# Outdoor security patrol robot

**Who needs it and why**
- Guarding firms that watch yards, depots and fence lines at night, where one guard can't walk the whole perimeter.
- It patrols alone, shows the guard what it sees, and can be taken over by hand.

**Supply**
- 60 a year. The first units must reach pilot sites within four months of release.
- Pilot users will ask for changes to sensors and electronics, so these must be reachable with hand tools.

**Size and mass**
- Passes a gate with 750 mm clear width. At most 850 mm long and 700 mm high.
- At most 40 kg, so that two people can lift it.
- Carries 5 kg of extra equipment on top.

**Driving**
- 1.5 m/s, forwards and backwards; turns on the spot.
- Slopes up to 10 degrees and steps of 25 mm, fully loaded.

**Power**
- 5.8 hours on one charge at a mean draw of 100 W.
- 36 V system, charged by the sites' 42 V, 5 A chargers.

**Safety**
- One push by a bystander stops it without software, within 2 m from full speed, loaded, down a 10 degree slope.
- It stays where it is on that slope with the power off.
- Stopped or flat, it can be pushed by hand for half an hour.

**Sensing and radio**
- Colour and thermal pictures ahead, by day and night.
- Detects obstacles all round, and low ones ahead.
- Knows its position, and its heading even when standing still.
- Links to the mobile network and to a wireless hand controller.

**Environment**
- IP54; rain, mud and dust; -10 to 40 °C.

## Design

## What the slope and the step ask

The estimate is 35 kg, plus 5 kg of load: 392 N. A 10 degree slope pulls with 392 × sin 10° = 68 N, and soft ground adds about 12 N. On a tyre of 255 mm radius shared by two wheels, that is 80 × 0.255 / 2 = 10.2 N m each.

About a fifth of the weight rests on the tail, so each main wheel carries 157 N. At a 25 mm step the lever is √(255² - 230²) = 110 mm, which asks 17 N m for a moment. The drive is therefore rated at 15 N m, with a peak of 30.

## Choosing the layout

| Choice | Option | Result |
|---|---|---|
| Running gear | Two large driven wheels, trailing caster | Chosen: steers by wheel speed, stands without power |
| | Four driven wheels | Each turn drags the tyres sideways: 0.7 × 392 N × 0.2 m = 55 N m. Two more motors, brakes and drivers add 2.9 kg before hubs and tyres |
| | Two balancing wheels | Falls over when the stop button cuts the drives |
| Drive | Geared motor in the hub | Chosen |
| | Same motor, direct | Gives 1.6 N m. For 10.2 its 14 mm stator would grow to 89 mm, and the spoke flanges span only 62 |
| Battery | In the tail | Chosen |
| | Over the axle | The caster lifts in a hard stop, as shown below |

Bicycle tyres 510 mm across roll over the step and are easy to replace. The body is 500 mm wide. With the wheels outside it, the hub noses stand 678 mm apart.

## Keeping the caster on the ground

Braking tips the nose down. Each brake gives 1.3 N m at the rotor, so the pair gives 2 × 1.3 × 10.2 = 26.5 N m. The weight behind the axle holds the caster down with an estimated 30 N m. The 5 kg battery, centred 348 mm behind the axle, supplies 17 of that; over the axle it would leave 13, too little. The drivers also limit braking and reversing torque to 12 N m a wheel. If the nose still dips, two skids land at 22 degrees.

## Ten to one inside the hub

A 30-tooth sun turns three stepped planets of 54 and 18 teeth, which drive a 102-tooth ring in the hub shell. The ratio is 54/30 × 102/18 = 10.2.

- Continuous: 1.6 × 10.2 = 16 N m before losses, for the 15 rated.
- Peak: 3.3 × 10.2 = 34 N m before losses, for the 30.
- Speed: 56 rpm at the wheel is 1.5 m/s and 571 rpm at the rotor. At 0.275 N m/A the motor makes about 16 V there, well under 36.

At peak a planet wheel's tooth carries 3.3 / (3 × 0.015) = 73 N, or 73 / (7 × 1 × 0.41) = 25 MPa at its root. Whether acetal bears that for life in a warm hub isn't shown yet and needs a fatigue sum. The pinions carry 30 / (3 × 0.051) = 196 N and are hardened steel. There is no freewheel, because the robot must reverse.

## A wheel held from one side

The fixed axle is 20 mm steel with a 9 mm bore for the leads. Its support begins 72 mm from the tyre's middle, so 157 N bends it with 11 N m, or 15 MPa. A jolt of five times that stays below 80 MPa. A tyre sliding sideways adds 0.7 × 157 × 0.255 = 28 N m, which makes 52 MPa in all. The nut's preload and the notches at cable hole, dowel and thread come on top and are still to be reckoned.

Two 6004 bearings sit 80 mm apart. The aluminium hub grows about 0.05 mm more than the axle over 50 °C, so the inner bearing locates the wheel and the outer one slides on the axle. Torque leaves through two flats into an 8 mm steel plate, then an axle block, the side wall and two cross members.

## A tub with two lids

The shell is a welded sheet tub. A bolted frame with panels would need a seal at every joint; here the large openings are only the deck and the battery hatch. Both squeeze 3 mm foam to 2 mm against hard stops. Drivers sit on the side walls and the computer on a tail wall, which cool them without a fan; their temperature at 40 °C has to be worked out.

## Eyes and aerials

Colour and thermal cameras look out of a head above the deck, with a lamp below them. A lidar stands on the head, and a depth camera in the front wall watches for low obstacles. Two satellite antennas, 318 mm apart on a truss, give heading at a standstill. The mobile and 2.4 GHz antennas lie under a nylon dome, since the metal tub would screen them.

## Materials and processes at 60 a year

No piece needs its own mould or die, so most changes need only a new file.

| Pieces | Material | Process and what it asks |
|---|---|---|
| Four wall panels, floor tray | 5052, 2 and 3 mm | Laser, bend, weld, powder coat; reliefs at the bends |
| Deck, hatch, mount plate, electronics plate, camera carrier | 5052, 2 and 3 mm | Laser, flat |
| Battery guide, shelf rails | 5052, 2 mm | Laser and bend |
| Truss, caster doubler | 6061, 8 and 5 mm | Laser, powder coat |
| Torque plates | S355, 8 mm | Laser, zinc |
| Cross members | 6061 tube 30 × 30 × 3 | Sawn, drilled |
| Axle blocks, head base | 6061 | Milled |
| Hub shells, covers, noses, rotor webs, stator carriers, spacers, lens rings | 6061 | Turned |
| Axles | 42CrMo4 | Turned, milled, ground |
| Axle and seal sleeves | Stainless 303 | Turned; seal track ground |
| Suns, pinions | 16MnCr5 | Hobbed, case-hardened |
| Ring gears | 42CrMo4 | Turned, gear-shaped |
| Planet wheels | Acetal | Turned, hobbed |
| Planet carriers, posts | C45, 100Cr6 | Turned; posts hardened and ground |
| Head housing, camera face, dome and foot, lidar frame, roof and bar, camera pocket, lead guards, stop stand | PA12 | Powder printed; no draft needed |
| Skids | HDPE | Milled |
| Gaskets, battery pad | Foam | Cut |
| Hall, power and control boards | FR4 | Etched, populated |

Bought: rims, spokes, tyres, motor sets, brakes, bearings, seals, caster, battery and dock, drivers, computer, router, sensors, switches and fasteners.

## Stopping, and pushing it home

The deck's red button has two channels. One drops the contactor and the brakes; the other cuts the drivers' torque inputs. A release switch in the tail opens both brakes from a reserve battery: 18 Wh / 12 W = 1.5 hours.

## Leads

Phase, Hall and brake leads run through the fixed axles, so they never twist. The deck's leads have service loops, so it can be lifted before they are unplugged.

## Assembly and service

1. Weld, drill and coat the tub.
2. Fit tail units, caster, skids, power parts and drivers.
3. Fit axle blocks, rails and cross members.
4. Build each wheel with its drive, push the axle home and tighten its nut from above.
5. Fit the electronics plate, then the finished deck.
6. Slide in the battery and close the hatch.

## Check against the brief

- **60 a year, first units in four months:** to be tested; no mould or die has to be made first, but suppliers must be asked for their lead times.
- **Access with hand tools:** met, though the deck has 17 screws and the satellite receiver needs the head taken off.
- **Gate 750, length 850, height 700 mm:** met; 678, 753 and 622.
- **40 kg:** to be tested; 35 estimated.
- **5 kg on top:** to be tested, set 80 mm behind the axle. On a bare deck the load could slide off, so four M5 nuts, 120 by 60 mm apart, are pressed into the deck from below; their closed ends keep the rain out.
- **1.5 m/s, turning on the spot:** met; 16 V of 36 either way, and each wheel has its own drive.
- **10 degree slope:** torque met, 10.2 N m of 15 and within the 12 allowed in reverse; grip in mud to be tested.
- **25 mm step:** torque met forwards, 17 N m of 30; missed backwards, where the drivers allow only 12. A higher limit would only lift the caster: the climb asks 392 × 0.110 = 43 N m, and 30 + 49 × 0.080 = 34 hold it down. The brief names no direction for steps, so the buyer must be asked whether nose first is enough; the software would then have to turn the robot round. Grip on the edge and strength at full speed to be tested.
- **5.8 hours:** met with a healthy pack at room temperature, 580 of 720 Wh; to be tested at -10 °C.
- **36 V system, 42 V 5 A charging:** met electrically, with a socket for 42 V and 5 A behind a 7.5 A fuse; whether the sites' plugs fit its three poles is a question for the buyer.
- **Stop within 2 m:** to be tested. The brakes pull 104 N against 68 N of slope, so 1.25 m before their delay and the spinning rotors are counted. Both, and the brakes' torque tolerance, must enter the sum before release. The button works without software. On the deck itself it would sit only 0.44 m up, and ISO 13850 advises at least 0.6 m, so a printed stand lifts it to 0.62 m, within the robot's 622 mm.
- **Holding on the slope:** met on firm ground; 8.7 N m a wheel against 13.3.
- **Pushing for half an hour:** 1.5 hours of brake release; effort to be tested.
- **Pictures, position, heading, radio:** fitted; range and accuracy to be tested.
- **Obstacles all round:** missed in part; each of the lidar frame's four posts hides about 12 degrees, the stop button's stand about 8, and the lidar's own lead about 6. Distance sensors on the body must watch these gaps; their reach has to be worked out from the stopping distance, and their number and places from that. Low ones ahead: depth camera fitted, to be tested.
- **IP54, -10 to 40 °C:** to be tested.

Two margins are thin: the caster's, 30 N m against 26.5, to be checked by weighing the first robot's tail and by a sum with the height of its centre of gravity and the strongest brakes within tolerance, and the drive's, 16 N m before losses for the 15 rated. The bearing seats in the aluminium hubs loosen when hot, so their grip at 40 °C is to be tested. The sheets' square-cut edges hold paint poorly, so they must be rounded before coating; the model doesn't show this yet. No strength test has been done yet.

Still missing from the model below, and holding up its release: the sensors for the lidar's gaps and the rounded sheet edges.

design.py (build123d, millimetres) builds the pieces and their assembly, and ends with product, the parts list, where each made piece names the folder of its shop programs. Its other words: bodies: what moves as one, the first standing still; joins: how the copies of a body hold; joints: a tree, each at 0 in the pose drawn; couples: gears, screws, belts and cables; rolls: how it runs on the floor; cables: drawn only; order: each copy with the way it comes from, and how far; show: about six seconds of the product at work; along: threaded on before the wire is fixed; carries: the load of its use; yearly: how many are made in a year; spec: the ratings, loads, sizes and flows of such a product; drives: what moves each axis; tools: tool points with their payload. Part 1 of 4:

FILE: design.py
"""Two-wheel outdoor patrol robot. The axle lies along x, the nose points to -y."""
from math import acos, atan, atan2, copysign, cos, degrees, pi, radians, sin, tan

from build123d import *


# ---------------------------------------------------------------- main sizes
WHEEL_R, TRACK = 255, 604
HALF_W, FRONT_Y, REAR_Y = 250, -240, 192
FLOOR_Z, DECK_Z, DECK_REAR = 120, 400, REAR_Y + 2
TAIL_Y, TAIL_Z, WING_ANGLE = 473, 282, 18

# ---------------------------------------------------------------- shell
SKIN, PLATE = 2, 3  # sheet thicknesses
BEND_R = {SKIN: 2, PLATE: 4}
GASKET_T, GASKET_GAP, GASKET_INSET = 3, 2, 2  # foam, squeezed by a third onto hard stops
SEAL_T, SEAL_GAP = 1, 0.8  # sealing washers; those of plain rubber are squeezed by a fifth
DECK_UNDER, FLOOR_TOP, INNER_X = DECK_Z - PLATE, FLOOR_Z + PLATE, HALF_W - SKIN
WALL_TOP = DECK_UNDER - GASKET_GAP
FLANGE, FRONT_LIP, TAIL_LIP, SEAM, RELIEF = 22, 18, 36, 0.5, 2
RELIEF_Z = WALL_TOP - 6
TAIL_SLOPE = degrees(atan((WALL_TOP - TAIL_Z) / (TAIL_Y - REAR_Y)))
STEP_Y, CASTER_Y, CASTER_H = 183, 380, 155
DRAINS, DRAIN_HOLE = [(0, -200), (0, 163)], 10  # at both ends of the lowest floor
DECK_BOLT = (0, 166)
DECK_SCREW_X, DECK_SCREW_YS = 237, range(-225, 176, 100)
FRONT_SCREWS, REAR_SCREWS = [(s * x, -229) for s in (1, -1) for x in (70, 146)], [(s * 118, DECK_BOLT[1]) for s in (1, -1)]
DECK_SCREWS = [(s * DECK_SCREW_X, y) for s in (1, -1) for y in DECK_SCREW_YS] + FRONT_SCREWS + REAR_SCREWS
SLOT_W, SLOT_H, SLOT_Z = 126, 31, 216
POCKET_STUD_X, POCKET_DEPTH, POCKET_WALL, POCKET_RIM, POCKET_FLANGE, POCKET_PIP, DEPTH_SCREW_X = 76, 30, 3, 7, 6, 10, 47.5
USB_WAY = (16, 12)  # passes the grip of a USB Type-C plug, 12.35 x 6.5 at most
RAIL_SCREW_YS, RAIL_SCREW_Z = (-184, -110), 287
DRIVER_SCREW_YS, DRIVER_Z = (-151, -71), 165
SWITCH_AT, RELEASE_AT, CHARGE_AT, VENT_AT, PANEL_HOLE = (135, 200), (135, 245), (-135, 200), (-135, 245), 22.3  # 22 mm panel devices to IEC 60947-5-1
HATCH_AT, HATCH_OPENING, HATCH_LAP = (0, 203), (186, 92), 18
HATCH_SCREWS = [(sx * (HATCH_OPENING[0] + HATCH_LAP) / 2, sz * (HATCH_OPENING[1] + HATCH_LAP) / 2) for sx in (1, 0, -1) for sz in (1, -1)]
CLEAR = {3: 3.4, 4: 4.5, 5: 5.5, 6: 6.6, 8: 9, 12: 12.2}  # clearance holes
CLINCH_HOLE, RIVET_NUT = {4: 5.4, 5: 6.4}, (7, 9)
STANDOFF_HOLE, STANDOFF_L, STANDOFF_TAP, STOP_HOLE = 4.2, 10, 6, 7.1  # standoffs for the boards, and those that stop deck and hatch on their gaskets
COVER_TAP, NOSE_TAP, HALL_TAP, BLOCK_TAP, LEDGE_TAP, BASE_TAP = 8.5, 8, 6.5, 14, 15, 8  # depths of blind threads
SINK = {3: 6.9, 4: 9.2}  # countersinks for ISO 10642

# ---------------------------------------------------------------- frame and floor
BLOCK_L, BLOCK_W, BLOCK_H, BLOCK_SPAN, LEDGE_Y, BLOCK_R = 56, 70, 70, 148, -12, 9
BLOCK_RECESS_D, BLOCK_RECESS, BLOCK_LEAD, BLOCK_RING, BLOCK_GROOVE = 56, 18, 0.5, (60, 1.5), (2, 1.15)
BLOCK_SCREWS = [(sx * 26, sy * 26) for sx in (1, -1) for sy in (1, -1)]
TORQUE_W, TORQUE_H, TORQUE_T = 64, 52, 8
TORQUE_SCREWS = [(sx * 22, sy * 16) for sx in (1, -1) for sy in (1, -1)]
TUBE, TUBE_WALL, TUBE_L, TUBE_Y, TUBE_BOLT_XS, TUBE_ACCESS = 30, 3, 454, 59, (200, 217), 14
TUBE_Z = WHEEL_R + LEDGE_Y
SHELF_Z = TUBE_Z + TUBE
SHELF_FRONT, SHELF_STEP, SHELF_REAR, SHELF_WIDE, SHELF_NARROW = -205, -85, 73, 226, 142
SHELF_FRONT_SCREW, SHELF_REAR_SCREW_X = (217, -147), 125
SHELF_SCREWS = [(s * x, y) for x, y in (SHELF_FRONT_SCREW, (SHELF_REAR_SCREW_X, TUBE_Y)) for s in (1, -1)]
SHELF_WINDOW, SHELF_WINDOW_R, SHELF_WINDOW_AT = (90, 60), 10, (0, -10)
SHELF_OPENING, SHELF_OPENING_AT = (170, 70), (-105, -145)
RAIL_W, RAIL_H, RAIL_L = 42, 26, 100
SKID_SOLE, SKID_TOE, SKID_HEEL, SKID_W, SKID_H = 64, 48, 10, 25, 65  # the skids land at 22 degrees of pitch, the front panel would at 38
SKID_X, SKID_Y, SKID_PITCH, SKID_SEAT, SKID_CBORE = 215, -154, 42, 12, 14
SKID_STUDS = [(s * SKID_X, SKID_Y + k * SKID_PITCH / 2) for s in (1, -1) for k in (1, -1)]
CASTER_R, CASTER_TRAIL, CASTER_PLATE_T = 62.5, 40, 3
CASTER_HOLES = [(sx * 40, sy * 30) for sx in (1, -1) for sy in (1, -1)]
DOUBLER, DOUBLER_T, DOUBLER_R = (180, 170), 5, 8  # it spreads the caster's knocks over the floor
CASTER_TOP = CASTER_H - DOUBLER_T
# Battery, computer and reserve lie in the tail, whose weight holds the caster down with 30 N m; the two brakes pull against that with 27.
BATTERY, BATTERY_Z, BATTERY_PLAY, PAD = (180, 250, 85), CASTER_H + PLATE, 0.5, (160, 36)
GUIDE_W, GUIDE_L, GUIDE_Y = 228, 170, 315
FLARE_L, FLARE_ANGLE, FLARE_ROOT, FLARE_INSET = 16, 30, 6, 14
GUIDE_SCREWS = [(sx * 105, sy * 60) for sx in (1, -1) for sy in (1, -1)]
DOCK, DOCK_PLUG, DOCK_PLUG_Z, DOCK_SCREWS = (100, 24, 50), (60, 12, 20), 25, [(40, 0), (-40, 0)]
DOCK_Y, DOCK_PORTS = TAIL_Y - BATTERY[1] - DOCK[1] / 2, {"plus": 12, "minus": 0, "charge": -35}
DOCK_FLOAT = 2
BAY_Y = 115  # the fuses lie behind the electronics plate, open from above
CONTACTOR_AT, CONTACTOR_PITCH, CONVERTER_AT, CONVERTER_PITCH, FOOT_T = (130, BAY_Y), 56, (-135, BAY_Y), 88, 3
UNIT_STUDS = [(x + s * p / 2, y) for (x, y), p in ((CONTACTOR_AT, CONTACTOR_PITCH), (CONVERTER_AT, CONVERTER_PITCH)) for s in (1, -1)]
PCB_T, PCB_HOLE, PCB_EDGE = 1.6, 3.2, 5
POWER_PCB, POWER_AT, CONTROL_PCB, CONTROL_AT = (160, 80), (5, BAY_Y), (160, 90), (90, -135)
POWER_PLUGS = {"battery": (8, 16), "contactor": (32, 16), "converter": (-4, -22), "left": (36, -22), "right": (58, -22), "charger": (-62, 26), "charge": (-60, -28), "control": (-34, -30)}
CONTROL_PLUGS = {**{name: (x, 38) for name, x in {"reserve": -63, "supply": -48, "computer": -35, "router": -23, "receiver": -12, "lamp": 10, "stop": 22, "contactor": 34, "left brake": 44, "right brake": 54}.items()},
                 **{name: (x, -38) for name, x in {"lidar": -26, "left bus": 30, "right bus": 46}.items()}, "link": (-52, -33), "release": (73, 20), "power": (73, -14)}
# On the wings of the tail, along each from its bend and above the ground. The left wing cools the computer.
COMPUTER, COMPUTER_AT, COMPUTER_HOLES = (130, 110, 50), (135, 228), [(sx * 50, sy * 40) for sx in (1, -1) for sy in (1, -1)]
RESERVE, RESERVE_AT, RESERVE_HOLES = (100, 70, 30), (150, 228), [(40, 0), (-40, 0)]
ROUTER, ROUTER_AT, ROUTER_HOLES = (84, 74, 26), (-95, -5), [(25, 0), (-25, 0)]

# ---------------------------------------------------------------- sensor deck
TRUSS_Z, TRUSS_T, TRUSS_BAR, TRUSS_Y, TRUSS_REAR_Y, TRUSS_STRUT_X = 414, 8, 9, -216, -122, 92
TRUSS_TOP, TRUSS_SHOULDER = TRUSS_Z + TRUSS_T, (60, -228)
ANTENNA_X, ANTENNA_D, ANTENNA_H, SMA_D, SMA_HOLE, SMA_PITCH = 159, 25, 58, 6.35, 6.5, 0.706  # SMA, 1/4-36 UNS
SPACER_D, SPACERS = 14, [(s * x, y) for x, y in ((TRUSS_STRUT_X, TRUSS_Y), (22, -140)) for s in (1, -1)]
BASE_W, BASE_FRONT, BASE_REAR, BASE_H, BASE_BOW, BASE_R, BASE_WALL = 94, -244, -118, 33, 12, 8, 6
BASE_TOP = TRUSS_TOP + BASE_H
BASE_WINDOW, BASE_WINDOW_DEPTH, BASE_PORT_Z, BASE_EDGE = (33, 13), 11, 15, 1.5
BASE_SCREWS, BASE_LAND = [(sx * 41, y) for sx in (1, -1) for y in (-222, -124)], 2.5  # the O-ring runs inside the screws, so far from the pocket
SMA_YS, M12_YS = (-190, -164, -138), (-195, -150)
HEAD_SCREWS = [(27, -205), (-27, -205), (0, -135)]
RECEIVER, RECEIVER_Y, RECEIVER_HOLES = (44, 74, 11), -188, [(0, 12), (0, -22)]  # it hangs from the base's roof, sockets down
RECEIVER_PORTS, RECEIVER_SOCKET = [(-12, -2), (-12, 24), (12, -9), (12, 31)], (6, 6, 3)  # two aerials, supply and Ethernet
HEAD_W, HEAD_TOP, HEAD_R, HEAD_WALL, HEAD_FRONT, VISOR, VISOR_H = 84, 530, 11, 3, -235, 6, 11
HEAD_ROWS = [(-100, HEAD_W, BASE_TOP, HEAD_TOP), (-80, 76, 459, 528), (-55, 56, 470, 521), (-30, 40, 478, 511)]  # y, width, underside, top
HEAD_MID, VISOR_BOW = (BASE_TOP + HEAD_TOP) / 2, 4
SIDE_PLUG_AT, SIDE_PLUG_D, SIDE_PLUG_X, CAP_R, CAP_SEAM = (-94, 512), 7, 40, 14, 0.8  # sunk plugs in the head's sides, and the seam of the post's cap
POST_Y, POST_R, POST_TOP, POST_BORE, POST_SCREW_R = -25, 24, 515, 24, 18
DOME_R, DOME_Z, DOME_TOP, DOME_WALL, DOME_CBORE, DOME_SCREWS = 52, 419, 437, 5, 4.2, [(44, 12), (-44, 12)]
DOME_ROOF, DOME_BOSS, DOME_PIP, FOOT_R, FOOT_PILOT, AERIAL_Y = 6, 15, 7, DOME_R - 0.5, 2, 32
MOUNT_W, MOUNT_FRONT, MOUNT_REAR, MOUNT_SCREWS = 184, -128, -60, [(82, -106), (-82, -106)]
MOUNT_SLOT, MOUNT_SLOT_W, MOUNT_GAP = ((48, -69), (84, -80)), 3, 2
GLANDS, GLAND_CLEAR = [(-60, -112), (-53, -88), (53, -88)], 21
FACE_Y, FACE_T, FACE_PLAY = -233, 3, 0.3
FACE_SCREWS, FACE_BOSS, FACE_PIP, FACE_OPENING = [(sx * 31, sz * 27) for sx in (1, -1) for sz in (1, -1)], 16, 7.5, (68, 59)
LENS_X, LENS_UP, LENS_D, LENS_BORE, COLOUR_BORE, LENS_SEAT, LENS_RIM, GLASS_D, GLASS_T = 17.5, 8, 30, 23.5, 21, 27, 1, 25, 2
LAMP, LAMP_UP = (36, 8), -18
CARRIER_BACK, CARRIER, CARRIER_POSTS = 32, (66, 44), [(27, -14), (-27, -14)]
CAMERA, CAMERA_HOLES = 28, [(9, 9), (-9, -9)]
CAGE_Y, CAGE_W, CAGE_L, CAGE_FLOOR, CAGE_POST, CAGE_H = -199, 72, 60, 5, 7, 63
CAGE_SCREWS = [(sx * 19, sy * 22) for sx in (1, -1) for sy in (1, -1)]
CAGE_POSTS = [(sx * (CAGE_W - CAGE_POST) / 2, sy * (CAGE_L - CAGE_POST) / 2) for sx in (1, -1) for sy in (1, -1)]
ROOF_H, ROOF_SHIELD, BAR, BAR_Y, BAR_SCREW_X, LEAD_X = 13, (52, 14), (68, 10, 6), 29, 16, 7
ROOF_LIP, BAR_EAR, BAR_KNOB, BAR_KNOB_X = (54, 3, 5), (7, 5), (9, 16), 25
POST_LANES = {"lidar": (LEAD_X, -5, 4), "thermal": (0, 3, 3.5), "colour": (-6, 3, 3.5), "radio": (7, 5, 2), "wireless": (-6, -5, 2)}  # x, y and size of each cable in the post
DECK_HOLE, BREATHER, GROMMET_SQUEEZE = 32, (0, -7, 4), 0.6  # the head breathes through the grommet and the tub's vent
SHOE, SHOE_H = 9, 18
LIDAR_HOLES = [(12, 0), (-12, 0)]
STOP_AT, STOP_TRAVEL = (141, 72), 4
STAND_H, STAND_R, STAND_WALL, STAND_FOOT = 178, 22, 4, (30, 12)  # the stand lifts the stop button above 0.6 m
STAND_TOP, STAND_SCREWS = DECK_Z + STAND_H, [(sx * 17, sy * 17) for sx in (1, -1) for sy in (1, -1)]
LOAD_NUTS = [(sx * 60, 80 + sy * 30) for sx in (1, -1) for sy in (1, -1)]  # for 5 kg of extra equipment
SIDE_LEAD_AT, LEAD_BUSH_HOLE = (-85, 482), 7
GAMEPAD_AT, GAMEPAD_TURN = (129, 9), -40
INSERT = {3: (4, 4), 4: (5, 6)}  # heat-set inserts: hole and length

# ---------------------------------------------------------------- wheel: z along the axle, outward from the tyre's middle
BEAD_R, RIM_R, RIM_BED_R, RIM_HALF = 203, 209, 186, 16  # ETRTO 406
CROWN_R, KNOB_H, KNOB_ROWS, KNOB = 33, 3.5, 48, (9, 7)
KNOB_ANGLES = ((0, 27, -27, 54, -54), (13.5, -13.5, 40.5, -40.5))
SPOKES, SPOKE_D, SPOKE_HOLE, SPOKE_HEAD, ELBOW_R, SPOKE_THREAD = 36, 2, 2.6, (4, 1.5), 2.5, (2.3, 0.454, 11)  # spoke thread FG 2.3, DIN 79012
NIPPLE_R, NIPPLE_STAGGER, NIPPLE_HOLE, NIPPLE_ACCESS, VALVE_HOLE = 188, 1, 4.3, 8, 8.5
FLANGE_T = 3
FLANGES = {"inner": dict(r=84, z=-28, cross=1, first=0, side=-1), "outer": dict(r=37, z=31, cross=2, first=10, side=1)}
VALVE_ANGLE, TAPE_T = 95, 0.8
RIM_WELL = [(BEAD_R, 10), (BEAD_R - 3.5, 5.5)]

# ---------------------------------------------------------------- hub drive
AXLE_R, SLIP, PRESS, SUN_PRESS, SEAT_FIT, ROTOR_SEAT_FIT, GLUE_PLAY = 10, 0.03, 0.03, 0.09, 0.035, 0.029, 0.08
WHEEL_BEARING, ROTOR_BEARING, SEAL = (20, 42, 12), (20, 32, 7), (25, 35, 7)
WALL_Z = HALF_W - TRACK / 2
BLOCK_Z = WALL_Z - SKIN - BLOCK_L
AXLE_END, AXLE_TIP, AXLE_FLATS, AXLE_BORE, AXLE_THREAD, COLLAR_R, COLLAR_Z, CABLE_SLOT, CABLE_MOUTH = -143, 33.5, 16, 9, 16, 13, (-50, -38), 10, 11
BOSS_R, BOSS_Z, COVER_Z, COVER_FLOOR, MOUTH_Z, SPIGOT_Z, SPIGOT_R = 26, -70, -47, -44, -42, -37.5, 68
O_RING, O_RING_Z, O_GROOVE = (140, 1.5), -39.8, (2.1, 1.2)
HUB_R, HUB_BORE_R, HUB_RIM_R, HUB_SCREW_R, HUB_END, HUB_END_R, HUB_WALL = 75, 71.5, 81, 76, 20, 67, 3.5
NOSE_R, NOSE_PILOT_R, NOSE_CAP_R, NOSE_TIP, NOSE_SCREW_R, OUTER_BEARING_Z = 31, 23, 25, 37, 27, 18
STATOR_Z, STATOR_L, STATOR_R, STATOR_BORE_R, STATOR_SLOTS = -35, 14, 61.5, 42, 18
BRAKE_R, BRAKE_BORE_R, BRAKE_L, BRAKE_SCREW_R, BRAKE_LEAD_ANGLE = 35, 21, 17, 28, 145
DOWEL_Z, DOWEL_DEPTH = -34, 6
STATOR_PIN_Z, STATOR_KEYWAY = STATOR_Z + STATOR_L / 2, (4.05, 44.5)  # a pin under one tooth clocks the windings to the Hall board
MAGNET_R, IRON_R, ROTOR_R, WEB_Z, ROTOR_Z, ROTOR_HUB_R, ROTOR_FLATS = 62, 65, 68, (-16.5, -11), -30, 20, 37
MAGNET_END, WEB_GAP, ROTOR_LEAD = STATOR_Z - 0.5, 0.5, 2.5
SLEEVE_R, SUN_BORE_R, SUN_SPIGOT_R, SUN_Z = 11.25, 11.5, 13.25, (-15.5, -11, -2)
MODULE, BACKLASH, SUN_TEETH, PLANET_TEETH, PINION_TEETH, PLANETS = 1, 0.12, 30, 54, 18, 3
PLANET_R = MODULE * (SUN_TEETH + PLANET_TEETH) / 2
RING_TEETH = SUN_TEETH + PLANET_TEETH + PINION_TEETH
PLANET_Z, PLANET_W, PINION_W, PINION_HEX, PINION_SPIGOT, NEEDLES = -10, 7, 12, 13, 5, (7, 10, 8)  # two needle cages K 7 x 10 x 8 in each planet
TIMING_R, TIMING_HOLE, TOOTH_LEAD = 16, 3, 0.8  # pins through carrier and planet wheels time the planets until they mesh with the sun
END_PLAY, PLANET_POST_D, PLANET_POST_HEAD, PLANET_RECESS = 0.3, 6, (18, 1.5), (19, 2.1)  # the post's head keeps the planet wheel on its hexagon
RING_Z, RING_W, RING_R, RING_SCREW_R = -2, 11, 63, 58
SPIDER_HUB_Z, SPIDER_HUB_R, SPIDER_R, SPIDER_T, SPIDER_WINDOW = -1.5, 19, 49, 6, (33, 22)
SPIDER_Z = PLANET_Z + PLANET_W + PINION_W + END_PLAY
SPIDER_BACK, SHIM = SPIDER_Z + SPIDER_T, (20, 28, 0.5)  # DIN 988, chosen to take up the stack's end play
KEY, KEY_Z, KEY_DEPTH, HUB_KEYWAY = (6, 6, 14), 6.5, 3.5, 12.8  # DIN 6885 A
CLIP_Z, CLIP_GROOVE, BORE_GROOVE = SPIDER_BACK + SHIM[2], (19, 1.3), (44.5, 1.85)  # DIN 471, DIN 472
HALL_T, HALL_RS, HALL_SPAN, HALL_SCREW_R, HALL_SCREW_ANGLE = 1, (30, 66.5), 24, 39, 14
HALL_PLUG_R, POLES = 47, 20
GUARD_R, GUARD_T, GUARD_Z, GUARD_RIM, GUARD_CONE, GUARD_BOSS = 58, 1, COVER_FLOOR + 1, 2, (23, -47.7), 9

BOTTOM, TOP = (Align.CENTER, Align.CENTER, Align.MIN), (Align.CENTER, Align.CENTER, Align.MAX)


# ================================================================ helpers
def polar(r, angle):
    return r * cos(radians(angle)), r * sin(radians(angle))


def bolt_circle(r, count, first=0):
    return [polar(r, first + 360 * k / count) for k in range(count)]


def shifted(points, by):
    return [(x + by[0], y + by[1]) for x, y in points]


def pcb_holes(size):
    return [(sx * (size[0] / 2 - PCB_EDGE), sy * (size[1] / 2 - PCB_EDGE)) for sx in (1, 0, -1) for sy in (1, -1)]


def chamfered(outline):
    """An outline of (r, z) or (r, z, chamfer), with its chamfers worked out."""
    points = []
    for before, here, after in zip(outline[-1:] + outline, outline, outline[1:] + outline[:1]):
        corner = Vector(here[:2])
        points += [corner + (Vector(p[:2]) - corner).normalized() * here[2] for p in (before, after)] if len(here) > 2 else [corner]
    return [(p.X, p.Y) for p in points]


def half_section(outline):
    """The sketch that a turned piece is revolved from."""
    with BuildSketch(Plane.XZ) as section:
        Polygon(*chamfered(outline), align=None)
    return section.sketch


def ring_section(inner_r, outer_r, z0, z1):
    return half_section([(inner_r, z0), (outer_r, z0), (outer_r, z1), (inner_r, z1)])


def folded(plane, path, t):
    """The section of a sheet that lies left of the path and is bent at each corner."""
    points = [Vector(p) for p in path]
    ways = [(b - a).normalized() for a, b in zip(points, points[1:])]
    normals = [Vector(-w.Y, w.X) for w in ways]
    others = [p + (m + n) * (t / (1 + m.dot(n))) for p, m, n in zip(points, normals[:1] + normals, normals + normals[-1:])]
    with BuildSketch(plane) as section:
        Polygon(*others[::-1], *points, align=None)
        for k in range(1, len(points) - 1):
            outside, inside = (points[k], others[k]) if ways[k - 1].cross(ways[k]).Z > 0 else (others[k], points[k])
            fillet(section.vertices().sort_by_distance(inside)[0], BEND_R[t])
            fillet(section.vertices().sort_by_distance(outside)[0], BEND_R[t] + t)
    return section.sketch


def circles(plane, places, d):
    with BuildSketch(plane) as sketch:
        with Locations(*places):
            Circle(d / 2)
    return sketch.sketch


def level(z):
    return Plane.XY.offset(z)


def across(y):
    """A plane that faces the front; its axes are x and z."""
    return Plane.XZ.offset(-y)


def beside(x):
    """A plane that faces right; its axes are y and z."""
    return Plane.YZ.offset(x)


# ================================================================ shell
def wing_x(y):
    return HALF_W - (y - REAR_Y) * tan(radians(WING_ANGLE))


def tail_plane():
    """The upper face of the sloping tail; its y runs down the slope."""
    return Plane((0, REAR_Y, WALL_TOP), x_dir=(1, 0, 0), z_dir=(0, sin(radians(TAIL_SLOPE)), cos(radians(TAIL_SLOPE))))


def make_front_panel():
    lip_x = HALF_W - FLANGE - SEAM
    with BuildPart() as panel:
        extrude(folded(Plane.YZ, [(FRONT_Y + FRONT_LIP, WALL_TOP), (FRONT_Y, WALL_TOP), (FRONT_Y, FLOOR_Z)], SKIN), lip_x, both=True)
        with BuildSketch(across(FRONT_Y)):
            Polygon((lip_x, FLOOR_Z), (HALF_W, FLOOR_Z), (HALF_W, WALL_TOP), (lip_x + RELIEF, WALL_TOP), (lip_x + RELIEF, RELIEF_Z), (lip_x, RELIEF_Z), align=None)
            mirror(about=Plane.YZ)
        extrude(amount=SKIN, dir=(0, 1, 0))
        with BuildSketch(across(FRONT_Y)):
            with Locations((0, SLOT_Z)):
                SlotOverall(SLOT_W, SLOT_H)
            with Locations((POCKET_STUD_X, SLOT_Z), (-POCKET_STUD_X, SLOT_Z)):
                Circle(4 / 2)
        extrude(amount=-SKIN, mode=Mode.SUBTRACT)
        extrude(circles(level(WALL_TOP), FRONT_SCREWS, STOP_HOLE), -SKIN, mode=Mode.SUBTRACT)
    return panel.part


def wing_plane(side):
    """The outer face of the tail's right (1) or left (-1) wing; its x runs aft from the bend."""
    along, out = polar(1, 90 + side * WING_ANGLE), polar(side, side * WING_ANGLE)
    return Plane((side * HALF_W, REAR_Y, 0), x_dir=(*along, 0), z_dir=(*out, 0))


def side_panel(wing_screws):
    start, end, lip_end = FRONT_Y + SKIN, TAIL_Y - SKIN, REAR_Y - 1
    lip_z = WALL_TOP - SKIN - BEND_R[SKIN]
    under_tail = lambda y: WALL_TOP - SKIN / cos(radians(TAIL_SLOPE)) - (y - REAR_Y) * tan(radians(TAIL_SLOPE))
    along = lambda y: (y - REAR_Y) / cos(radians(WING_ANGLE))
    with BuildPart() as panel:
        extrude(folded(level(FLOOR_Z), [(HALF_W, start), (HALF_W, REAR_Y), (wing_x(end), end)], SKIN), lip_z - FLOOR_Z, dir=(0, 0, 1))
        with BuildSketch(wing_plane(1)):
            Polygon((along(REAR_Y), under_tail(REAR_Y)), (along(end - 2), under_tail(end - 2)), (along(end), under_tail(end) - 2), (along(end) + 5, under_tail(end) - 2), (along(end) + 5, WALL_TOP), align=None)
        extrude(amount=2 * SKIN, both=True, mode=Mode.SUBTRACT)
        extrude(folded(across(start), [(HALF_W, RELIEF_Z), (HALF_W, WALL_TOP), (HALF_W - FLANGE, WALL_TOP)], SKIN), lip_end - start, dir=(0, 1, 0))
        extrude(circles(level(WALL_TOP), [(DECK_SCREW_X, y) for y in DECK_SCREW_YS], STOP_HOLE), -SKIN, mode=Mode.SUBTRACT)
        with BuildSketch(beside(HALF_W)):
            with Locations((0, WHEEL_R)):
                Circle(BLOCK_RECESS_D / 2)
                with Locations(*BLOCK_SCREWS):
                    Circle(CLEAR[6] / 2)
            with Locations(*[(y, RAIL_SCREW_Z) for y in RAIL_SCREW_YS], *[(y, DRIVER_Z) for y in DRIVER_SCREW_YS]):
                Circle(CLEAR[5] / 2)
        extrude(amount=-SKIN, mode=Mode.SUBTRACT)
        extrude(circles(wing_plane(1), wing_screws, CLEAR[5]), -SKIN, mode=Mode.SUBTRACT)
    return panel.part


def make_right_panel():
    return side_panel(shifted(RESERVE_HOLES, RESERVE_AT))


def make_left_panel():
    with BuildPart() as panel:
        add(side_panel(shifted(COMPUTER_HOLES, COMPUTER_AT)))
        mirror(about=Plane.YZ, mode=Mode.REPLACE)
    return panel.part


def make_tail_panel():
    lip_x, run = HALF_W - FLANGE - SEAM, cos(radians(TAIL_SLOPE))
    shoulder, corner = 1, (TAIL_Y - REAR_Y) / run - 5
    with BuildPart() as panel:
        extrude(folded(Plane.YZ, [(TAIL_Y, FLOOR_Z), (TAIL_Y, TAIL_Z), (REAR_Y, WALL_TOP), (REAR_Y - TAIL_LIP, WALL_TOP)], SKIN), HALF_W, both=True)
        with BuildSketch(tail_plane()):
            x0, x1 = (wing_x(REAR_Y + s * run) for s in (shoulder, corner))
            Polygon((lip_x, -60), (lip_x, shoulder), (x0, shoulder), (x1, corner), (x1, corner + 100), (HALF_W + 5, corner + 100), (HALF_W + 5, -60), align=None)
            mirror(about=Plane.YZ)
        extrude(amount=200, both=True, mode=Mode.SUBTRACT)
        extrude(circles(level(WALL_TOP), [DECK_BOLT, *REAR_SCREWS], STOP_HOLE), -SKIN, mode=Mode.SUBTRACT)
        with BuildSketch(across(TAIL_Y)):
            with Locations(HATCH_AT):
                RectangleRounded(*HATCH_OPENING, 3)
            for places, d in (([SWITCH_AT, RELEASE_AT, CHARGE_AT], PANEL_HOLE), ([VENT_AT], CLEAR[12]), (shifted(HATCH_SCREWS, HATCH_AT), STOP_HOLE)):
                with Locations(*places):
                    Circle(d / 2)
        extrude(amount=SKIN, mode=Mode.SUBTRACT)
    return panel.part


def make_hatch():
    with BuildPart() as hatch:
        with BuildSketch():
            RectangleRounded(*[size + 2 * HATCH_LAP for size in HATCH_OPENING], HATCH_LAP / 2)
            with Locations(*HATCH_SCREWS):
                Circle(CLEAR[4] / 2, mode=Mode.SUBTRACT)
        extrude(amount=PLATE)
    return hatch.part


def make_hatch_gasket():
    with BuildPart() as gasket:
        with BuildSketch():
            RectangleRounded(*[size + 2 * HATCH_LAP for size in HATCH_OPENING], HATCH_LAP / 2)
            RectangleRounded(*HATCH_OPENING, 3, mode=Mode.SUBTRACT)
            with Locations(*HATCH_SCREWS):
                Circle(STOP_HOLE / 2 + 0.2, mode=Mode.SUBTRACT)
        extrude(amount=-GASKET_T)
    return gasket.part


TAIL_SCREWS = shifted(GUIDE_SCREWS, (0, GUIDE_Y)) + shifted(DOCK_SCREWS, (0, DOCK_Y))


def make_floor_tray():
    end, inset = TAIL_Y - SKIN, SKIN / cos(radians(WING_ANGLE))
    with BuildPart() as tray:
        extrude(folded(Plane.YZ, [(FRONT_Y + SKIN, FLOOR_Z), (STEP_Y + PLATE, FLOOR_Z), (STEP_Y + PLATE, CASTER_H), (end, CASTER_H)], PLATE), INNER_X, both=True)
        with BuildSketch(level(CASTER_H)):
            Polygon((wing_x(REAR_Y - 1) - inset - 0.3, REAR_Y - 1), (wing_x(end) - inset, end), (HALF_W, end), (HALF_W, REAR_Y - 1), align=None)
            mirror(about=Plane.YZ)
        extrude(amount=PLATE, dir=(0, 0, 1), mode=Mode.SUBTRACT)
        for places, d in ((SKID_STUDS, 5), (UNIT_STUDS, 4), (DRAINS, DRAIN_HOLE), (shifted(pcb_holes(POWER_PCB), POWER_AT), STANDOFF_HOLE)):
            extrude(circles(level(FLOOR_Z), places, d), PLATE, mode=Mode.SUBTRACT)
        for places, d in ((shifted(CASTER_HOLES, (0, CASTER_Y)), 6), (TAIL_SCREWS, CLEAR[5])):
            extrude(circles(level(CASTER_H), places, d), PLATE, mode=Mode.SUBTRACT)
    return tray.part


def make_deck():
    with BuildPart() as deck:
        with BuildSketch():
            with Locations((0, (FRONT_Y + DECK_REAR) / 2)):
                RectangleRounded(2 * HALF_W, DECK_REAR - FRONT_Y, 2)
            for places, d in (([DECK_BOLT, *SPACERS], CLEAR[5]), (MOUNT_SCREWS + shifted(DOME_SCREWS, (0, POST_Y)), CLINCH_HOLE[4]), (GLANDS, CLEAR[12]), ([STOP_AT], PANEL_HOLE), (shifted(STAND_SCREWS, STOP_AT), CLEAR[4]), (LOAD_NUTS, CLINCH_HOLE[5]), ([(0, POST_Y)], DECK_HOLE)):
                with Locations(*places):
                    Circle(d / 2, mode=Mode.SUBTRACT)
        extrude(amount=-PLATE)
        with Locations(*DECK_SCREWS):
            CounterSinkHole(CLEAR[4] / 2, SINK[4] / 2, counter_sink_angle=90)
    return deck.part


def make_deck_gasket():
    front, rear = FRONT_Y + FRONT_LIP, REAR_Y - TAIL_LIP
    with BuildPart() as gasket:
        with BuildSketch():
            with Locations((0, (FRONT_Y + GASKET_INSET + DECK_REAR) / 2)):
                RectangleRounded(2 * (HALF_W - GASKET_INSET), DECK_REAR - FRONT_Y - GASKET_INSET, 1)
            with Locations((0, (front + rear) / 2)):
                RectangleRounded(2 * (HALF_W - FLANGE), rear - front, 3, mode=Mode.SUBTRACT)
            with Locations(*DECK_SCREWS, DECK_BOLT):
                Circle(STOP_HOLE / 2 + 0.2, mode=Mode.SUBTRACT)
        extrude(amount=-GASKET_T)
    return gasket.part


POCKET_STUDS, DEPTH_SCREWS = [(POCKET_STUD_X, 0), (-POCKET_STUD_X, 0)], [(DEPTH_SCREW_X, 0), (-DEPTH_SCREW_X, 0)]


def make_depth_camera_pocket():  # closes the front slot from inside
    with BuildPart() as pocket:
        with BuildSketch(level(GASKET_GAP)):
            SlotOverall(2 * POCKET_STUD_X + 24, SLOT_H + 2 * POCKET_RIM)
        extrude(amount=POCKET_FLANGE - GASKET_GAP)
        with BuildSketch(level(GASKET_GAP)):
            SlotOverall(SLOT_W + 2 * POCKET_WALL, SLOT_H + 2 * POCKET_WALL)
        extrude(amount=POCKET_DEPTH + POCKET_WALL - GASKET_GAP)
        with BuildSketch():
            SlotOverall(SLOT_W, SLOT_H)
        extrude(amount=POCKET_DEPTH, mode=Mode.SUBTRACT)
        for z, places in ((GASKET_GAP, POCKET_STUDS), (POCKET_DEPTH, DEPTH_SCREWS)):  # hard stops for the two gaskets
            extrude(circles(level(z), places, POCKET_PIP), -GASKET_GAP)
        with Locations(*POCKET_STUDS, *DEPTH_SCREWS):
            Hole(CLEAR[4] / 2)
        with BuildSketch(level(POCKET_DEPTH)):
            SlotOverall(*USB_WAY)
        extrude(amount=POCKET_WALL, mode=Mode.SUBTRACT)
    return pocket.part


def make_pocket_gasket():
    with BuildPart() as gasket:
        with BuildSketch():
            SlotOverall(SLOT_W + 2 * POCKET_RIM, SLOT_H + 2 * POCKET_RIM)
            SlotOverall(SLOT_W, SLOT_H, mode=Mode.SUBTRACT)
        extrude(amount=-GASKET_T)
    return gasket.part


def make_depth_camera_gasket():
    with BuildPart() as gasket:
        with BuildSketch():
            SlotOverall(SLOT_W - 10, SLOT_H - 10)
            SlotOverall(*USB_WAY, mode=Mode.SUBTRACT)
            with Locations(*DEPTH_SCREWS):
                Circle(POCKET_PIP / 2 + 0.2, mode=Mode.SUBTRACT)
        extrude(amount=-GASKET_T)
    return gasket.part


def make_depth_camera():
    with BuildPart() as camera:
        with BuildSketch():
            SlotOverall(124, 29)
        extrude(amount=26)
        fillet(camera.edges().group_by(Axis.Z)[-1], 2)
        with BuildSketch(level(26)):
            SlotOverall(116, 21)
        extrude(amount=-0.6, mode=Mode.SUBTRACT)
        extrude(circles(level(26), [(x, 0) for x in (-47.5, -12, 12, 47.5)], 11), -2, mode=Mode.SUBTRACT)
        extrude(circles(Plane.XY, DEPTH_SCREWS, 4), 7, mode=Mode.SUBTRACT)
        Box(9, 3.5, 6, align=BOTTOM, mode=Mode.SUBTRACT)  # USB-C socket
    return camera.part


# ================================================================ sensor deck
def make_mount_plate():
    with BuildPart() as plate:
        with BuildSketch() as plan:
            with Locations((0, (MOUNT_FRONT + MOUNT_REAR) / 2)):
                Rectangle(MOUNT_W, MOUNT_REAR - MOUNT_FRONT)
            with Locations((0, POST_Y)):  # it stops short of the dome's foot, which seals on the deck itself
                Circle(DOME_R + MOUNT_GAP, mode=Mode.SUBTRACT)
            fillet(plan.vertices(), 3)
            for s in (1, -1):
                start, end = (Vector(s * x, y) for x, y in MOUNT_SLOT)
                SlotCenterPoint((start + end) / 2, end, MOUNT_SLOT_W, mode=Mode.SUBTRACT)
            for places, d in ((MOUNT_SCREWS, CLEAR[4]), (GLANDS, GLAND_CLEAR)):
                with Locations(*places):
                    Circle(d / 2, mode=Mode.SUBTRACT)
        extrude(amount=PLATE)
    return plate.part


def base_outline(plane):
    """The plan of the head base: a bowed front and rounded corners."""
    x, y = BASE_W / 2, BASE_FRONT + BASE_BOW
    with BuildSketch(plane) as plan:
        with BuildLine():
            Polyline((x, y), (x, BASE_REAR), (-x, BASE_REAR), (-x, y))
            ThreePointArc((-x, y), (0, BASE_FRONT), (x, y))
        make_face()
        fillet(plan.vertices(), BASE_R)
    return plan.sketch


def make_truss():
    root, half = BASE_W / 2, TRUSS_BAR / 2
    lean = atan2(TRUSS_REAR_Y - TRUSS_Y - half, ANTENNA_X - root)
    under_stay = lambda x: TRUSS_Y + half + (ANTENNA_X - x) * tan(lean) - TRUSS_BAR / cos(lean)
    apex, low = ANTENNA_X - TRUSS_BAR / sin(lean), TRUSS_Y + half
    with BuildPart() as truss:
        with BuildSketch() as plan:
            Polygon((root, TRUSS_Y - half), (ANTENNA_X, TRUSS_Y - half), (ANTENNA_X, low), (root, TRUSS_REAR_Y), (0, TRUSS_REAR_Y), (0, TRUSS_Y - half), align=None)
            x0, x1, x2 = root + 6, TRUSS_STRUT_X - half, TRUSS_STRUT_X + half
            with BuildSketch(mode=Mode.SUBTRACT) as windows:
                Polygon((x0, low), (x1, low), (x1, under_stay(x1)), (x0, under_stay(x0)), align=None)
                Polygon((x2, low), (apex, low), (x2, under_stay(x2)), align=None)
                fillet(windows.vertices(), 2)
            with Locations((ANTENNA_X, TRUSS_Y)):
                Circle(8)
            with Locations((TRUSS_STRUT_X, TRUSS_Y)):
                Circle(SPACER_D / 2)
            with Locations(TRUSS_SHOULDER):
                RectangleRounded(TRUSS_SHOULDER[0], TRUSS_Y - TRUSS_SHOULDER[1], 1, align=(Align.MAX, Align.MIN))
            mirror(about=Plane.YZ)
            add(base_outline(Plane.XY))
        extrude(amount=TRUSS_T)
        for places, d in (([(ANTENNA_X, TRUSS_Y), (-ANTENNA_X, TRUSS_Y)], SMA_HOLE), (SPACERS, 5), (BASE_SCREWS, CLEAR[3])):
            extrude(circles(Plane.XY, places, d), TRUSS_T, mode=Mode.SUBTRACT)
    return truss.part


SPACER_OUTLINE = [(CLEAR[5] / 2, 0), (SPACER_D / 2, 0, 0.5), (SPACER_D / 2, TRUSS_Z - DECK_Z, 0.5), (CLEAR[5] / 2, TRUSS_Z - DECK_Z)]


def make_truss_spacer():
    with BuildPart() as spacer:
        revolve(half_section(SPACER_OUTLINE), Axis.Z)
    return spacer.part


def base_room(grow=0):
    """The plan of the pocket in the head base, which leaves metal round its four screws."""
    x, (_, front), (_, rear) = BASE_W / 2 - BASE_WALL, *BASE_SCREWS[:2]
    right = [(20, BASE_FRONT + 9), (x, front + 17), (x, rear - 9), (28, BASE_REAR - BASE_WALL)]
    with BuildSketch() as plan:
        Polygon(*right, *[(-px, py) for px, py in right[::-1]], align=None)
        fillet(plan.vertices(), 5)
        if grow:
            offset(amount=grow)
    return plan.sketch


def make_base_o_ring():  # as it lies in its groove
    path = base_room(BASE_LAND).wire()
    with BuildPart() as ring:
        with BuildSketch(Plane(path @ 0, z_dir=path % 0)):
            Circle(BLOCK_RING[1] / 2)
        sweep(path=path)
    return ring.part


def base_window_outline(play=0):
    with BuildSketch() as window:
        RectangleRounded(BASE_WINDOW[0] - 2 * play, BASE_WINDOW[1] - 2 * play, 3.5 - play)
    return window.sketch


def make_head_base():
    with BuildPart() as base:
        extrude(base_outline(Plane.XY), BASE_H)
        chamfer(base.edges().group_by(Axis.Z)[-1], BASE_EDGE)
        extrude(base_room(), BASE_H - BASE_WALL, mode=Mode.SUBTRACT)
        with BuildSketch():  # O-ring groove
            add(base_room(BASE_LAND + BLOCK_GROOVE[0] / 2))
            add(base_room(BASE_LAND - BLOCK_GROOVE[0] / 2), mode=Mode.SUBTRACT)
        extrude(amount=BLOCK_GROOVE[1], mode=Mode.SUBTRACT)
        extrude(across(BASE_FRONT) * Pos(0, BASE_PORT_Z) * base_window_outline(), -BASE_WINDOW_DEPTH, mode=Mode.SUBTRACT)
        extrude(circles(Plane.XY, BASE_SCREWS, 3), BASE_TAP, mode=Mode.SUBTRACT)
        for places, d in ((HEAD_SCREWS, CLEAR[4]), (shifted(RECEIVER_HOLES, (0, RECEIVER_Y)), 3)):
            extrude(circles(level(BASE_H), places, d), -BASE_WALL, mode=Mode.SUBTRACT)
        extrude(circles(beside(BASE_W / 2), [(y, BASE_PORT_Z) for y in SMA_YS], SMA_D), -BASE_WALL - 1, mode=Mode.SUBTRACT)
        extrude(circles(beside(-BASE_W / 2), [(y, BASE_PORT_Z) for y in M12_YS], 12), BASE_WALL + 1, mode=Mode.SUBTRACT)
    return base.part


def head_section(y, width, z0, z1, wall=0):
    with BuildSketch(across(y)) as section:
        with Locations((0, (z0 + z1) / 2)):
            RectangleRounded(width - 2 * wall, z1 - z0 - 2 * wall, HEAD_R - wall)
    return section.sketch


def make_head_housing():
    nose, ledge = HEAD_FRONT - VISOR, FACE_Y + FACE_T
    with BuildPart() as head:
        loft([head_section(*row) for row in HEAD_ROWS])
        extrude(head_section(*HEAD_ROWS[0]), HEAD_ROWS[0][0] - nose)
        with BuildSketch(across(POST_Y)) as post:
            Polygon((0, DOME_TOP), (POST_R, DOME_TOP), (POST_R, POST_TOP), (0, POST_TOP), align=None)
            fillet(post.vertices().sort_by_distance((POST_R, POST_TOP))[0], 7)
        revolve(axis=Axis((0, POST_Y, 0), (0, 0, 1)))
        with BuildSketch(Plane.YZ):
            Polygon((HEAD_FRONT, BASE_TOP - 1), (HEAD_FRONT, HEAD_TOP - VISOR_H), (nose, HEAD_TOP - HEAD_WALL), (nose - 1, HEAD_TOP - HEAD_WALL), (nose - 1, BASE_TOP - 1), align=None)
        extrude(amount=HEAD_W, both=True, mode=Mode.SUBTRACT)
        with BuildSketch(level(HEAD_MID)):  # the visor's bowed edge
            with BuildLine():
                x = HEAD_W / 2 + 1
                ThreePointArc((-x, nose + VISOR_BOW), (0, nose + 0.2), (x, nose + VISOR_BOW))
                Polyline((x, nose + VISOR_BOW), (x, nose - 1), (-x, nose - 1), (-x, nose + VISOR_BOW))
            make_face()
        extrude(amount=HEAD_TOP - HEAD_MID, dir=(0, 0, 1), mode=Mode.SUBTRACT)
        for s in (1, -1):
            extrude(circles(beside(s * SIDE_PLUG_X), [SIDE_PLUG_AT], SIDE_PLUG_D), s * HEAD_WALL, mode=Mode.SUBTRACT)
        revolve(Pos(0, POST_Y) * ring_section(CAP_R, CAP_R + CAP_SEAM, POST_TOP - CAP_SEAM, POST_TOP), Axis((0, POST_Y, 0), (0, 0, 1)), mode=Mode.SUBTRACT)
        # the room inside, its bosses and the cable way down the post
        loft([head_section(*row, HEAD_WALL + 0.5) for row in HEAD_ROWS], mode=Mode.SUBTRACT)
        extrude(head_section(*HEAD_ROWS[0], HEAD_WALL), HEAD_ROWS[0][0] - nose, mode=Mode.SUBTRACT)
        extrude(circles(level(DOME_TOP), [(0, POST_Y)], POST_BORE), POST_TOP - DOME_TOP - 6, mode=Mode.SUBTRACT)
        with BuildSketch(across(ledge + GASKET_GAP)):
            with Locations((0, HEAD_MID)):
                Rectangle(HEAD_W, HEAD_TOP - BASE_TOP)
                RectangleRounded(*FACE_OPENING, 3, mode=Mode.SUBTRACT)
            with Locations(*[(x + copysign(4, x), HEAD_MID + z + copysign(4, z)) for x, z in FACE_SCREWS]):
                Rectangle(FACE_BOSS, FACE_BOSS)
            with Locations((0, HEAD_MID)):
                RectangleRounded(HEAD_W - 2, HEAD_TOP - BASE_TOP - 2, HEAD_R - 1, mode=Mode.INTERSECT)
        extrude(amount=-8)
        extrude(circles(across(ledge), shifted(FACE_SCREWS, (0, HEAD_MID)), FACE_PIP), -GASKET_GAP)
        extrude(circles(across(ledge), shifted(FACE_SCREWS, (0, HEAD_MID)), INSERT[3][0]), -8, mode=Mode.SUBTRACT)
        extrude(circles(level(BASE_TOP + 1), HEAD_SCREWS, 11), 9)
        extrude(circles(level(BASE_TOP), HEAD_SCREWS, INSERT[4][0]), 8, mode=Mode.SUBTRACT)
        extrude(circles(level(HEAD_TOP - 1), shifted(CAGE_SCREWS, (0, CAGE_Y)), 8), -6)
        extrude(circles(level(HEAD_TOP), shifted(CAGE_SCREWS, (0, CAGE_Y)), INSERT[3][0]), -5.5, mode=Mode.SUBTRACT)
        extrude(circles(level(DOME_TOP), shifted(bolt_circle(POST_SCREW_R, 3, 90), (0, POST_Y)), INSERT[4][0]), 9, mode=Mode.SUBTRACT)
        extrude(circles(level(POST_TOP), [(LEAD_X, POST_Y + POST_LANES["lidar"][1])], LEAD_BUSH_HOLE), -8, mode=Mode.SUBTRACT)
        extrude(circles(beside(HEAD_W / 2), [SIDE_LEAD_AT], LEAD_BUSH_HOLE), -10, mode=Mode.SUBTRACT)
    return head.part


FACE_INSET = HEAD_WALL + FACE_PLAY
FACE_OUTLINE = (HEAD_W - 2 * FACE_INSET, HEAD_TOP - BASE_TOP - 2 * FACE_INSET, HEAD_R - FACE_INSET)


def make_face_gasket():
    with BuildPart() as gasket:
        with BuildSketch():
            RectangleRounded(*FACE_OUTLINE)
            RectangleRounded(*FACE_OPENING, 3, mode=Mode.SUBTRACT)
            with Locations(*FACE_SCREWS):
                Circle(FACE_PIP / 2 + 0.25, mode=Mode.SUBTRACT)
        extrude(amount=-GASKET_T)
    return gasket.part


def make_camera_face():
    """Drawn with its front at z = 0, looking along +z."""
    lenses = [(LENS_X, LENS_UP), (-LENS_X, LENS_UP)]
    with BuildPart() as face:
        with BuildSketch():
            RectangleRounded(*FACE_OUTLINE)
            with Locations(*lenses):
                Circle(LENS_SEAT / 2 + 0.1, mode=Mode.SUBTRACT)
            with Locations((0, LAMP_UP)):
                SlotOverall(LAMP[0] + 0.2, LAMP[1] + 0.2, mode=Mode.SUBTRACT)
            with Locations(*FACE_SCREWS):
                Circle(CLEAR[3] / 2, mode=Mode.SUBTRACT)
        extrude(amount=-FACE_T)
        extrude(circles(level(-FACE_T), CARRIER_POSTS, 9), FACE_T - CARRIER_BACK)
        extrude(circles(level(-CARRIER_BACK), CARRIER_POSTS, INSERT[3][0]), 6, mode=Mode.SUBTRACT)
    return face.part


def lens_ring_outline(bore):
    return [(bore / 2, LENS_RIM), (LENS_D / 2, LENS_RIM, 0.4), (LENS_D / 2, 0), (LENS_SEAT / 2, 0), (LENS_SEAT / 2, -FACE_T, 0.3),
            (GLASS_D / 2 + 0.1, -FACE_T), (GLASS_D / 2 + 0.1, 0), (bore / 2, 0)]


def make_lens_ring():
    with BuildPart() as ring:
        revolve(half_section(lens_ring_outline(LENS_BORE)), Axis.Z)
    return ring.part


def make_colour_ring():
    with BuildPart() as ring:
        revolve(half_section(lens_ring_outline(COLOUR_BORE)), Axis.Z)
    return ring.part


def make_window():
    with BuildPart() as window:
        Cylinder(GLASS_D / 2, GLASS_T, align=TOP)
    return window.part

def make_lamp():
    with BuildPart() as lamp:
        with BuildSketch():
            SlotOverall(*LAMP)
        extrude(amount=-FACE_T)
        with Locations((0, 0, -FACE_T)):
            Box(LAMP[0] + 4, LAMP[1] + 4, 5, align=TOP)
    return lamp.part


def make_camera_carrier():
    with BuildPart() as carrier:
        with BuildSketch():
            RectangleRounded(*CARRIER, 4)
            with Locations((LENS_X, LENS_UP), (-LENS_X, LENS_UP)):
                Circle(4.5, mode=Mode.SUBTRACT)
                with Locations(*CAMERA_HOLES):
                    Circle(CLEAR[3] / 2, mode=Mode.SUBTRACT)
            with Locations(*CARRIER_POSTS):
                Circle(CLEAR[3] / 2, mode=Mode.SUBTRACT)
        extrude(amount=-SKIN)
    return carrier.part


def make_camera(lens_d):
    with BuildPart() as camera:
        with BuildSketch():
            RectangleRounded(CAMERA, CAMERA, 2)
        extrude(amount=14)
        Cylinder(lens_d / 2, CARRIER_BACK - FACE_T - 1, align=BOTTOM)
        extrude(circles(Plane.XY, CAMERA_HOLES, 3), 6, mode=Mode.SUBTRACT)
        Box(7, 3, 4, align=BOTTOM, mode=Mode.SUBTRACT)  # socket
    return camera.part


def make_lidar_frame():
    with BuildPart() as frame:
        with BuildSketch():
            RectangleRounded(CAGE_W, CAGE_L, 1.5)
        extrude(amount=CAGE_FLOOR)
        with BuildSketch():
            with Locations(*CAGE_POSTS):
                RectangleRounded(CAGE_POST, CAGE_POST, 1.5)
        extrude(amount=CAGE_H)
        with BuildSketch():
            with Locations(*[(copysign(CAGE_W - SHOE, x) / 2, copysign(CAGE_L - SHOE, y) / 2) for x, y in CAGE_POSTS]):
                RectangleRounded(SHOE, SHOE, 1.5)
        extrude(amount=SHOE_H)
        extrude(circles(Plane.XY, CAGE_SCREWS, CLEAR[3]), CAGE_FLOOR, mode=Mode.SUBTRACT)
        extrude(circles(level(CAGE_H), CAGE_POSTS, 2.3), -9, mode=Mode.SUBTRACT)
        with Locations(Plane.XY.rotated((180, 0, 0))):
            with Locations(*LIDAR_HOLES):
                CounterSinkHole(CLEAR[3] / 2, SINK[3] / 2, CAGE_FLOOR, 90)
    return frame.part


def make_lidar_roof():
    with BuildPart() as roof:
        with BuildSketch():
            RectangleRounded(CAGE_W + 1, CAGE_L + 1, 2)
            with Locations((0, BAR_Y)):
                RectangleRounded(2 * BAR_SCREW_X + 14, BAR[1], 2)
        extrude(amount=ROOF_H)
        with BuildSketch(across(-(CAGE_L + 1) / 2)):  # the lip on its front edge
            with Locations((0, ROOF_H)):
                Trapezoid(ROOF_LIP[0], ROOF_LIP[2], 45, align=(Align.CENTER, Align.MIN))
        extrude(amount=-ROOF_LIP[1])
        with BuildSketch(Plane.XZ):  # glare shield over the lidar
            with BuildLine():
                ThreePointArc((ROOF_SHIELD[0] / 2, 0), (ROOF_SHIELD[0] / 3, -0.7 * ROOF_SHIELD[1]), (0, -ROOF_SHIELD[1]))
                Polyline((0, -ROOF_SHIELD[1]), (0, 0), (ROOF_SHIELD[0] / 2, 0))
            make_face()
        revolve(axis=Axis.Z)
        with Locations(*[(x, y, ROOF_H) for x, y in CAGE_POSTS]):
            CounterBoreHole(1.6, 3.1, ROOF_H - 3)
        extrude(circles(level(ROOF_H), [(BAR_SCREW_X, BAR_Y), (-BAR_SCREW_X, BAR_Y)], 2.3), -9, mode=Mode.SUBTRACT)
        with Locations((LEAD_X, CAGE_L / 2 + 2, ROOF_H)):  # the lidar's lead lies here, under the bar
            Box(5, 12, 2 * ROOF_H, align=TOP, mode=Mode.SUBTRACT)
    return roof.part


def make_roof_bar():
    with BuildPart() as bar:
        Box(*BAR, align=BOTTOM)
        with Locations(*[(s * (BAR[0] - BAR_EAR[0]) / 2, 0, BAR[2]) for s in (1, -1)]):
            Box(BAR_EAR[0], BAR[1], BAR_EAR[1], align=BOTTOM)
        fillet(bar.edges().group_by(Axis.Z)[-1], 2)
        extrude(circles(Plane.XY, [(BAR_KNOB_X, 0)], BAR_KNOB[0]), BAR_KNOB[1])
        fillet(bar.edges().group_by(Axis.Z)[-1], 2)
        with Locations((BAR_SCREW_X, 0, BAR[2]), (-BAR_SCREW_X, 0, BAR[2])):
            CounterBoreHole(1.6, 3.1, 2)
    return bar.part


def make_lidar():
    with BuildPart() as lidar:
        revolve(half_section([(0, 0), (23, 0), (23, 3), (19.5, 13), (17.5, 13), (17.5, 14), (18, 14), (18, 26, 1.5), (12, 26), (12, 25.5), (0, 25.5)]), Axis.Z)
        extrude(circles(Plane.XY, LIDAR_HOLES, 3), 7, mode=Mode.SUBTRACT)
    return lidar.part


def dome_section(plane, outer_r, inner_r):
    """A ring that widens round the dome's two screws."""
    with BuildSketch(plane) as section:
        with Locations(*DOME_SCREWS):
            Circle(DOME_BOSS / 2)
        with BuildSketch():
            Circle(outer_r + 1)
            Circle(inner_r, mode=Mode.SUBTRACT)
        Circle(outer_r, mode=Mode.INTERSECT)
    return section.sketch


def make_dome():
    h = DOME_TOP - DOME_Z
    with BuildPart() as dome:
        extrude(dome_section(Plane.XY, DOME_R, DOME_R - DOME_WALL), h - DOME_ROOF)
        extrude(circles(level(h), [(0, 0)], 2 * DOME_R), -DOME_ROOF)
        fillet(dome.edges().group_by(Axis.Z)[-1], 4)
        with Locations(*[(x, y, h) for x, y in DOME_SCREWS]):
            CounterBoreHole(CLEAR[4] / 2, 3.8, DOME_CBORE)
        with Locations(*bolt_circle(POST_SCREW_R, 3, 90)):
            Hole(CLEAR[4] / 2)
        Hole(POST_BORE / 2)
    return dome.part


def make_dome_foot():
    """Drawn from the deck up; a gasket lies under it and another on it."""
    h, pilot_r = DOME_Z - DECK_Z, DOME_R - DOME_WALL - 0.3
    with BuildPart() as foot:
        extrude(dome_section(level(GASKET_GAP), FOOT_R, pilot_r - FOOT_PILOT), h - 2 * GASKET_GAP)
        with BuildSketch(level(h - GASKET_GAP)):  # pilot for the dome
            Circle(pilot_r)
            Circle(pilot_r - FOOT_PILOT, mode=Mode.SUBTRACT)
            with Locations(*DOME_SCREWS):
                Circle(DOME_BOSS / 2 + 1, mode=Mode.SUBTRACT)
        extrude(amount=GASKET_GAP + FOOT_PILOT)
        extrude(circles(Plane.XY, DOME_SCREWS, DOME_PIP), h)  # hard stops for the gaskets
        with Locations(*DOME_SCREWS):
            Hole(CLEAR[4] / 2)
    return foot.part


def make_dome_gasket():
    with BuildPart() as gasket:
        extrude(dome_section(Plane.XY, FOOT_R, DOME_R - DOME_WALL), -GASKET_T)
        extrude(circles(Plane.XY, DOME_SCREWS, DOME_PIP + 0.4), -GASKET_T, mode=Mode.SUBTRACT)
    return gasket.part


def make_radio_antenna():
    with BuildPart() as antenna:
        Box(50, 14, 2, align=TOP)
    return antenna.part


def make_receiver():  # its camera looks through the base window
    top = BASE_H - BASE_WALL
    with BuildPart() as receiver:
        with BuildSketch(level(top)):
            RectangleRounded(*RECEIVER[:2], 3)
            with Locations(*RECEIVER_HOLES):
                Circle(CLEAR[3] / 2, mode=Mode.SUBTRACT)
        extrude(amount=-RECEIVER[2])
        with Locations(*[(x, y, top - RECEIVER[2]) for x, y in RECEIVER_PORTS]):  # keyed sockets
            Box(*RECEIVER_SOCKET, align=TOP)
        with Locations((0, -RECEIVER[1] / 2, BASE_PORT_Z)):
            Box(20, 16, 12)
        with Locations(across(-RECEIVER[1] / 2).location * Pos(0, BASE_PORT_Z)):
            Cylinder(4.5, 9.5, align=BOTTOM)
    return receiver.part


def make_base_window():
    with BuildPart() as window:
        extrude(base_window_outline(0.1), -4)
    return window.part


def make_antenna():
    r = ANTENNA_D / 2
    with BuildPart() as antenna:
        revolve(half_section([(SMA_D / 2, 0), (r, 0, 1), (r, 8), (r - 0.6, 8), (r - 0.6, 9), (r, 9), (r - 0.7, ANTENNA_H, 1.5), (0, ANTENNA_H), (0, 8), (SMA_D / 2, 8)]), Axis.Z)
    return antenna.part


def make_antenna_jack():
    with BuildPart() as jack:
        with BuildSketch():
            RegularPolygon(4.5, 6, major_radius=False)
        extrude(amount=-2)
        Box(7, 7, 9, align=TOP)
        Cylinder(SMA_D / 2, TRUSS_T + 6, align=BOTTOM)
        extrude(circles(Plane.YZ, [(0, -5.5)], 4), -12)
    return jack.part


def make_sma_port():
    with BuildPart() as port:
        Cylinder(SMA_D / 2, BASE_WALL + 1, align=TOP)
        with BuildSketch():
            RegularPolygon(4, 6, major_radius=False)
        extrude(amount=9)
        Cylinder(2.2, 14, align=BOTTOM)
    return port.part


def make_m12_port():
    with BuildPart() as port:
        revolve(half_section([(0, -BASE_WALL - 2), (6, -BASE_WALL - 2), (6, 0), (7.5, 0), (7.5, 11, 1), (6, 11), (4.5, 22), (0, 22)]), Axis.Z)
    return port.part


def make_stop_body():
    with BuildPart() as body:
        revolve(half_section([(0, -45), (9.5, -45), (9.5, -16), (11, -16), (11, 0), (24, 0), (24, 8), (20, 15), (14, 17), (14, 22), (8.1, 22), (8.1, 12), (0, 12)]), Axis.Z)
    return body.part


def make_stop_head():
    with BuildPart() as head:
        revolve(half_section([(0, 12 + STOP_TRAVEL), (8, 12 + STOP_TRAVEL), (8, 27), (19, 27), (19, 40), (0, 41)]), Axis.Z)
        fillet(head.edges().filter_by(GeomType.CIRCLE).sort_by(Axis.Z)[-1], 3)
    return head.part
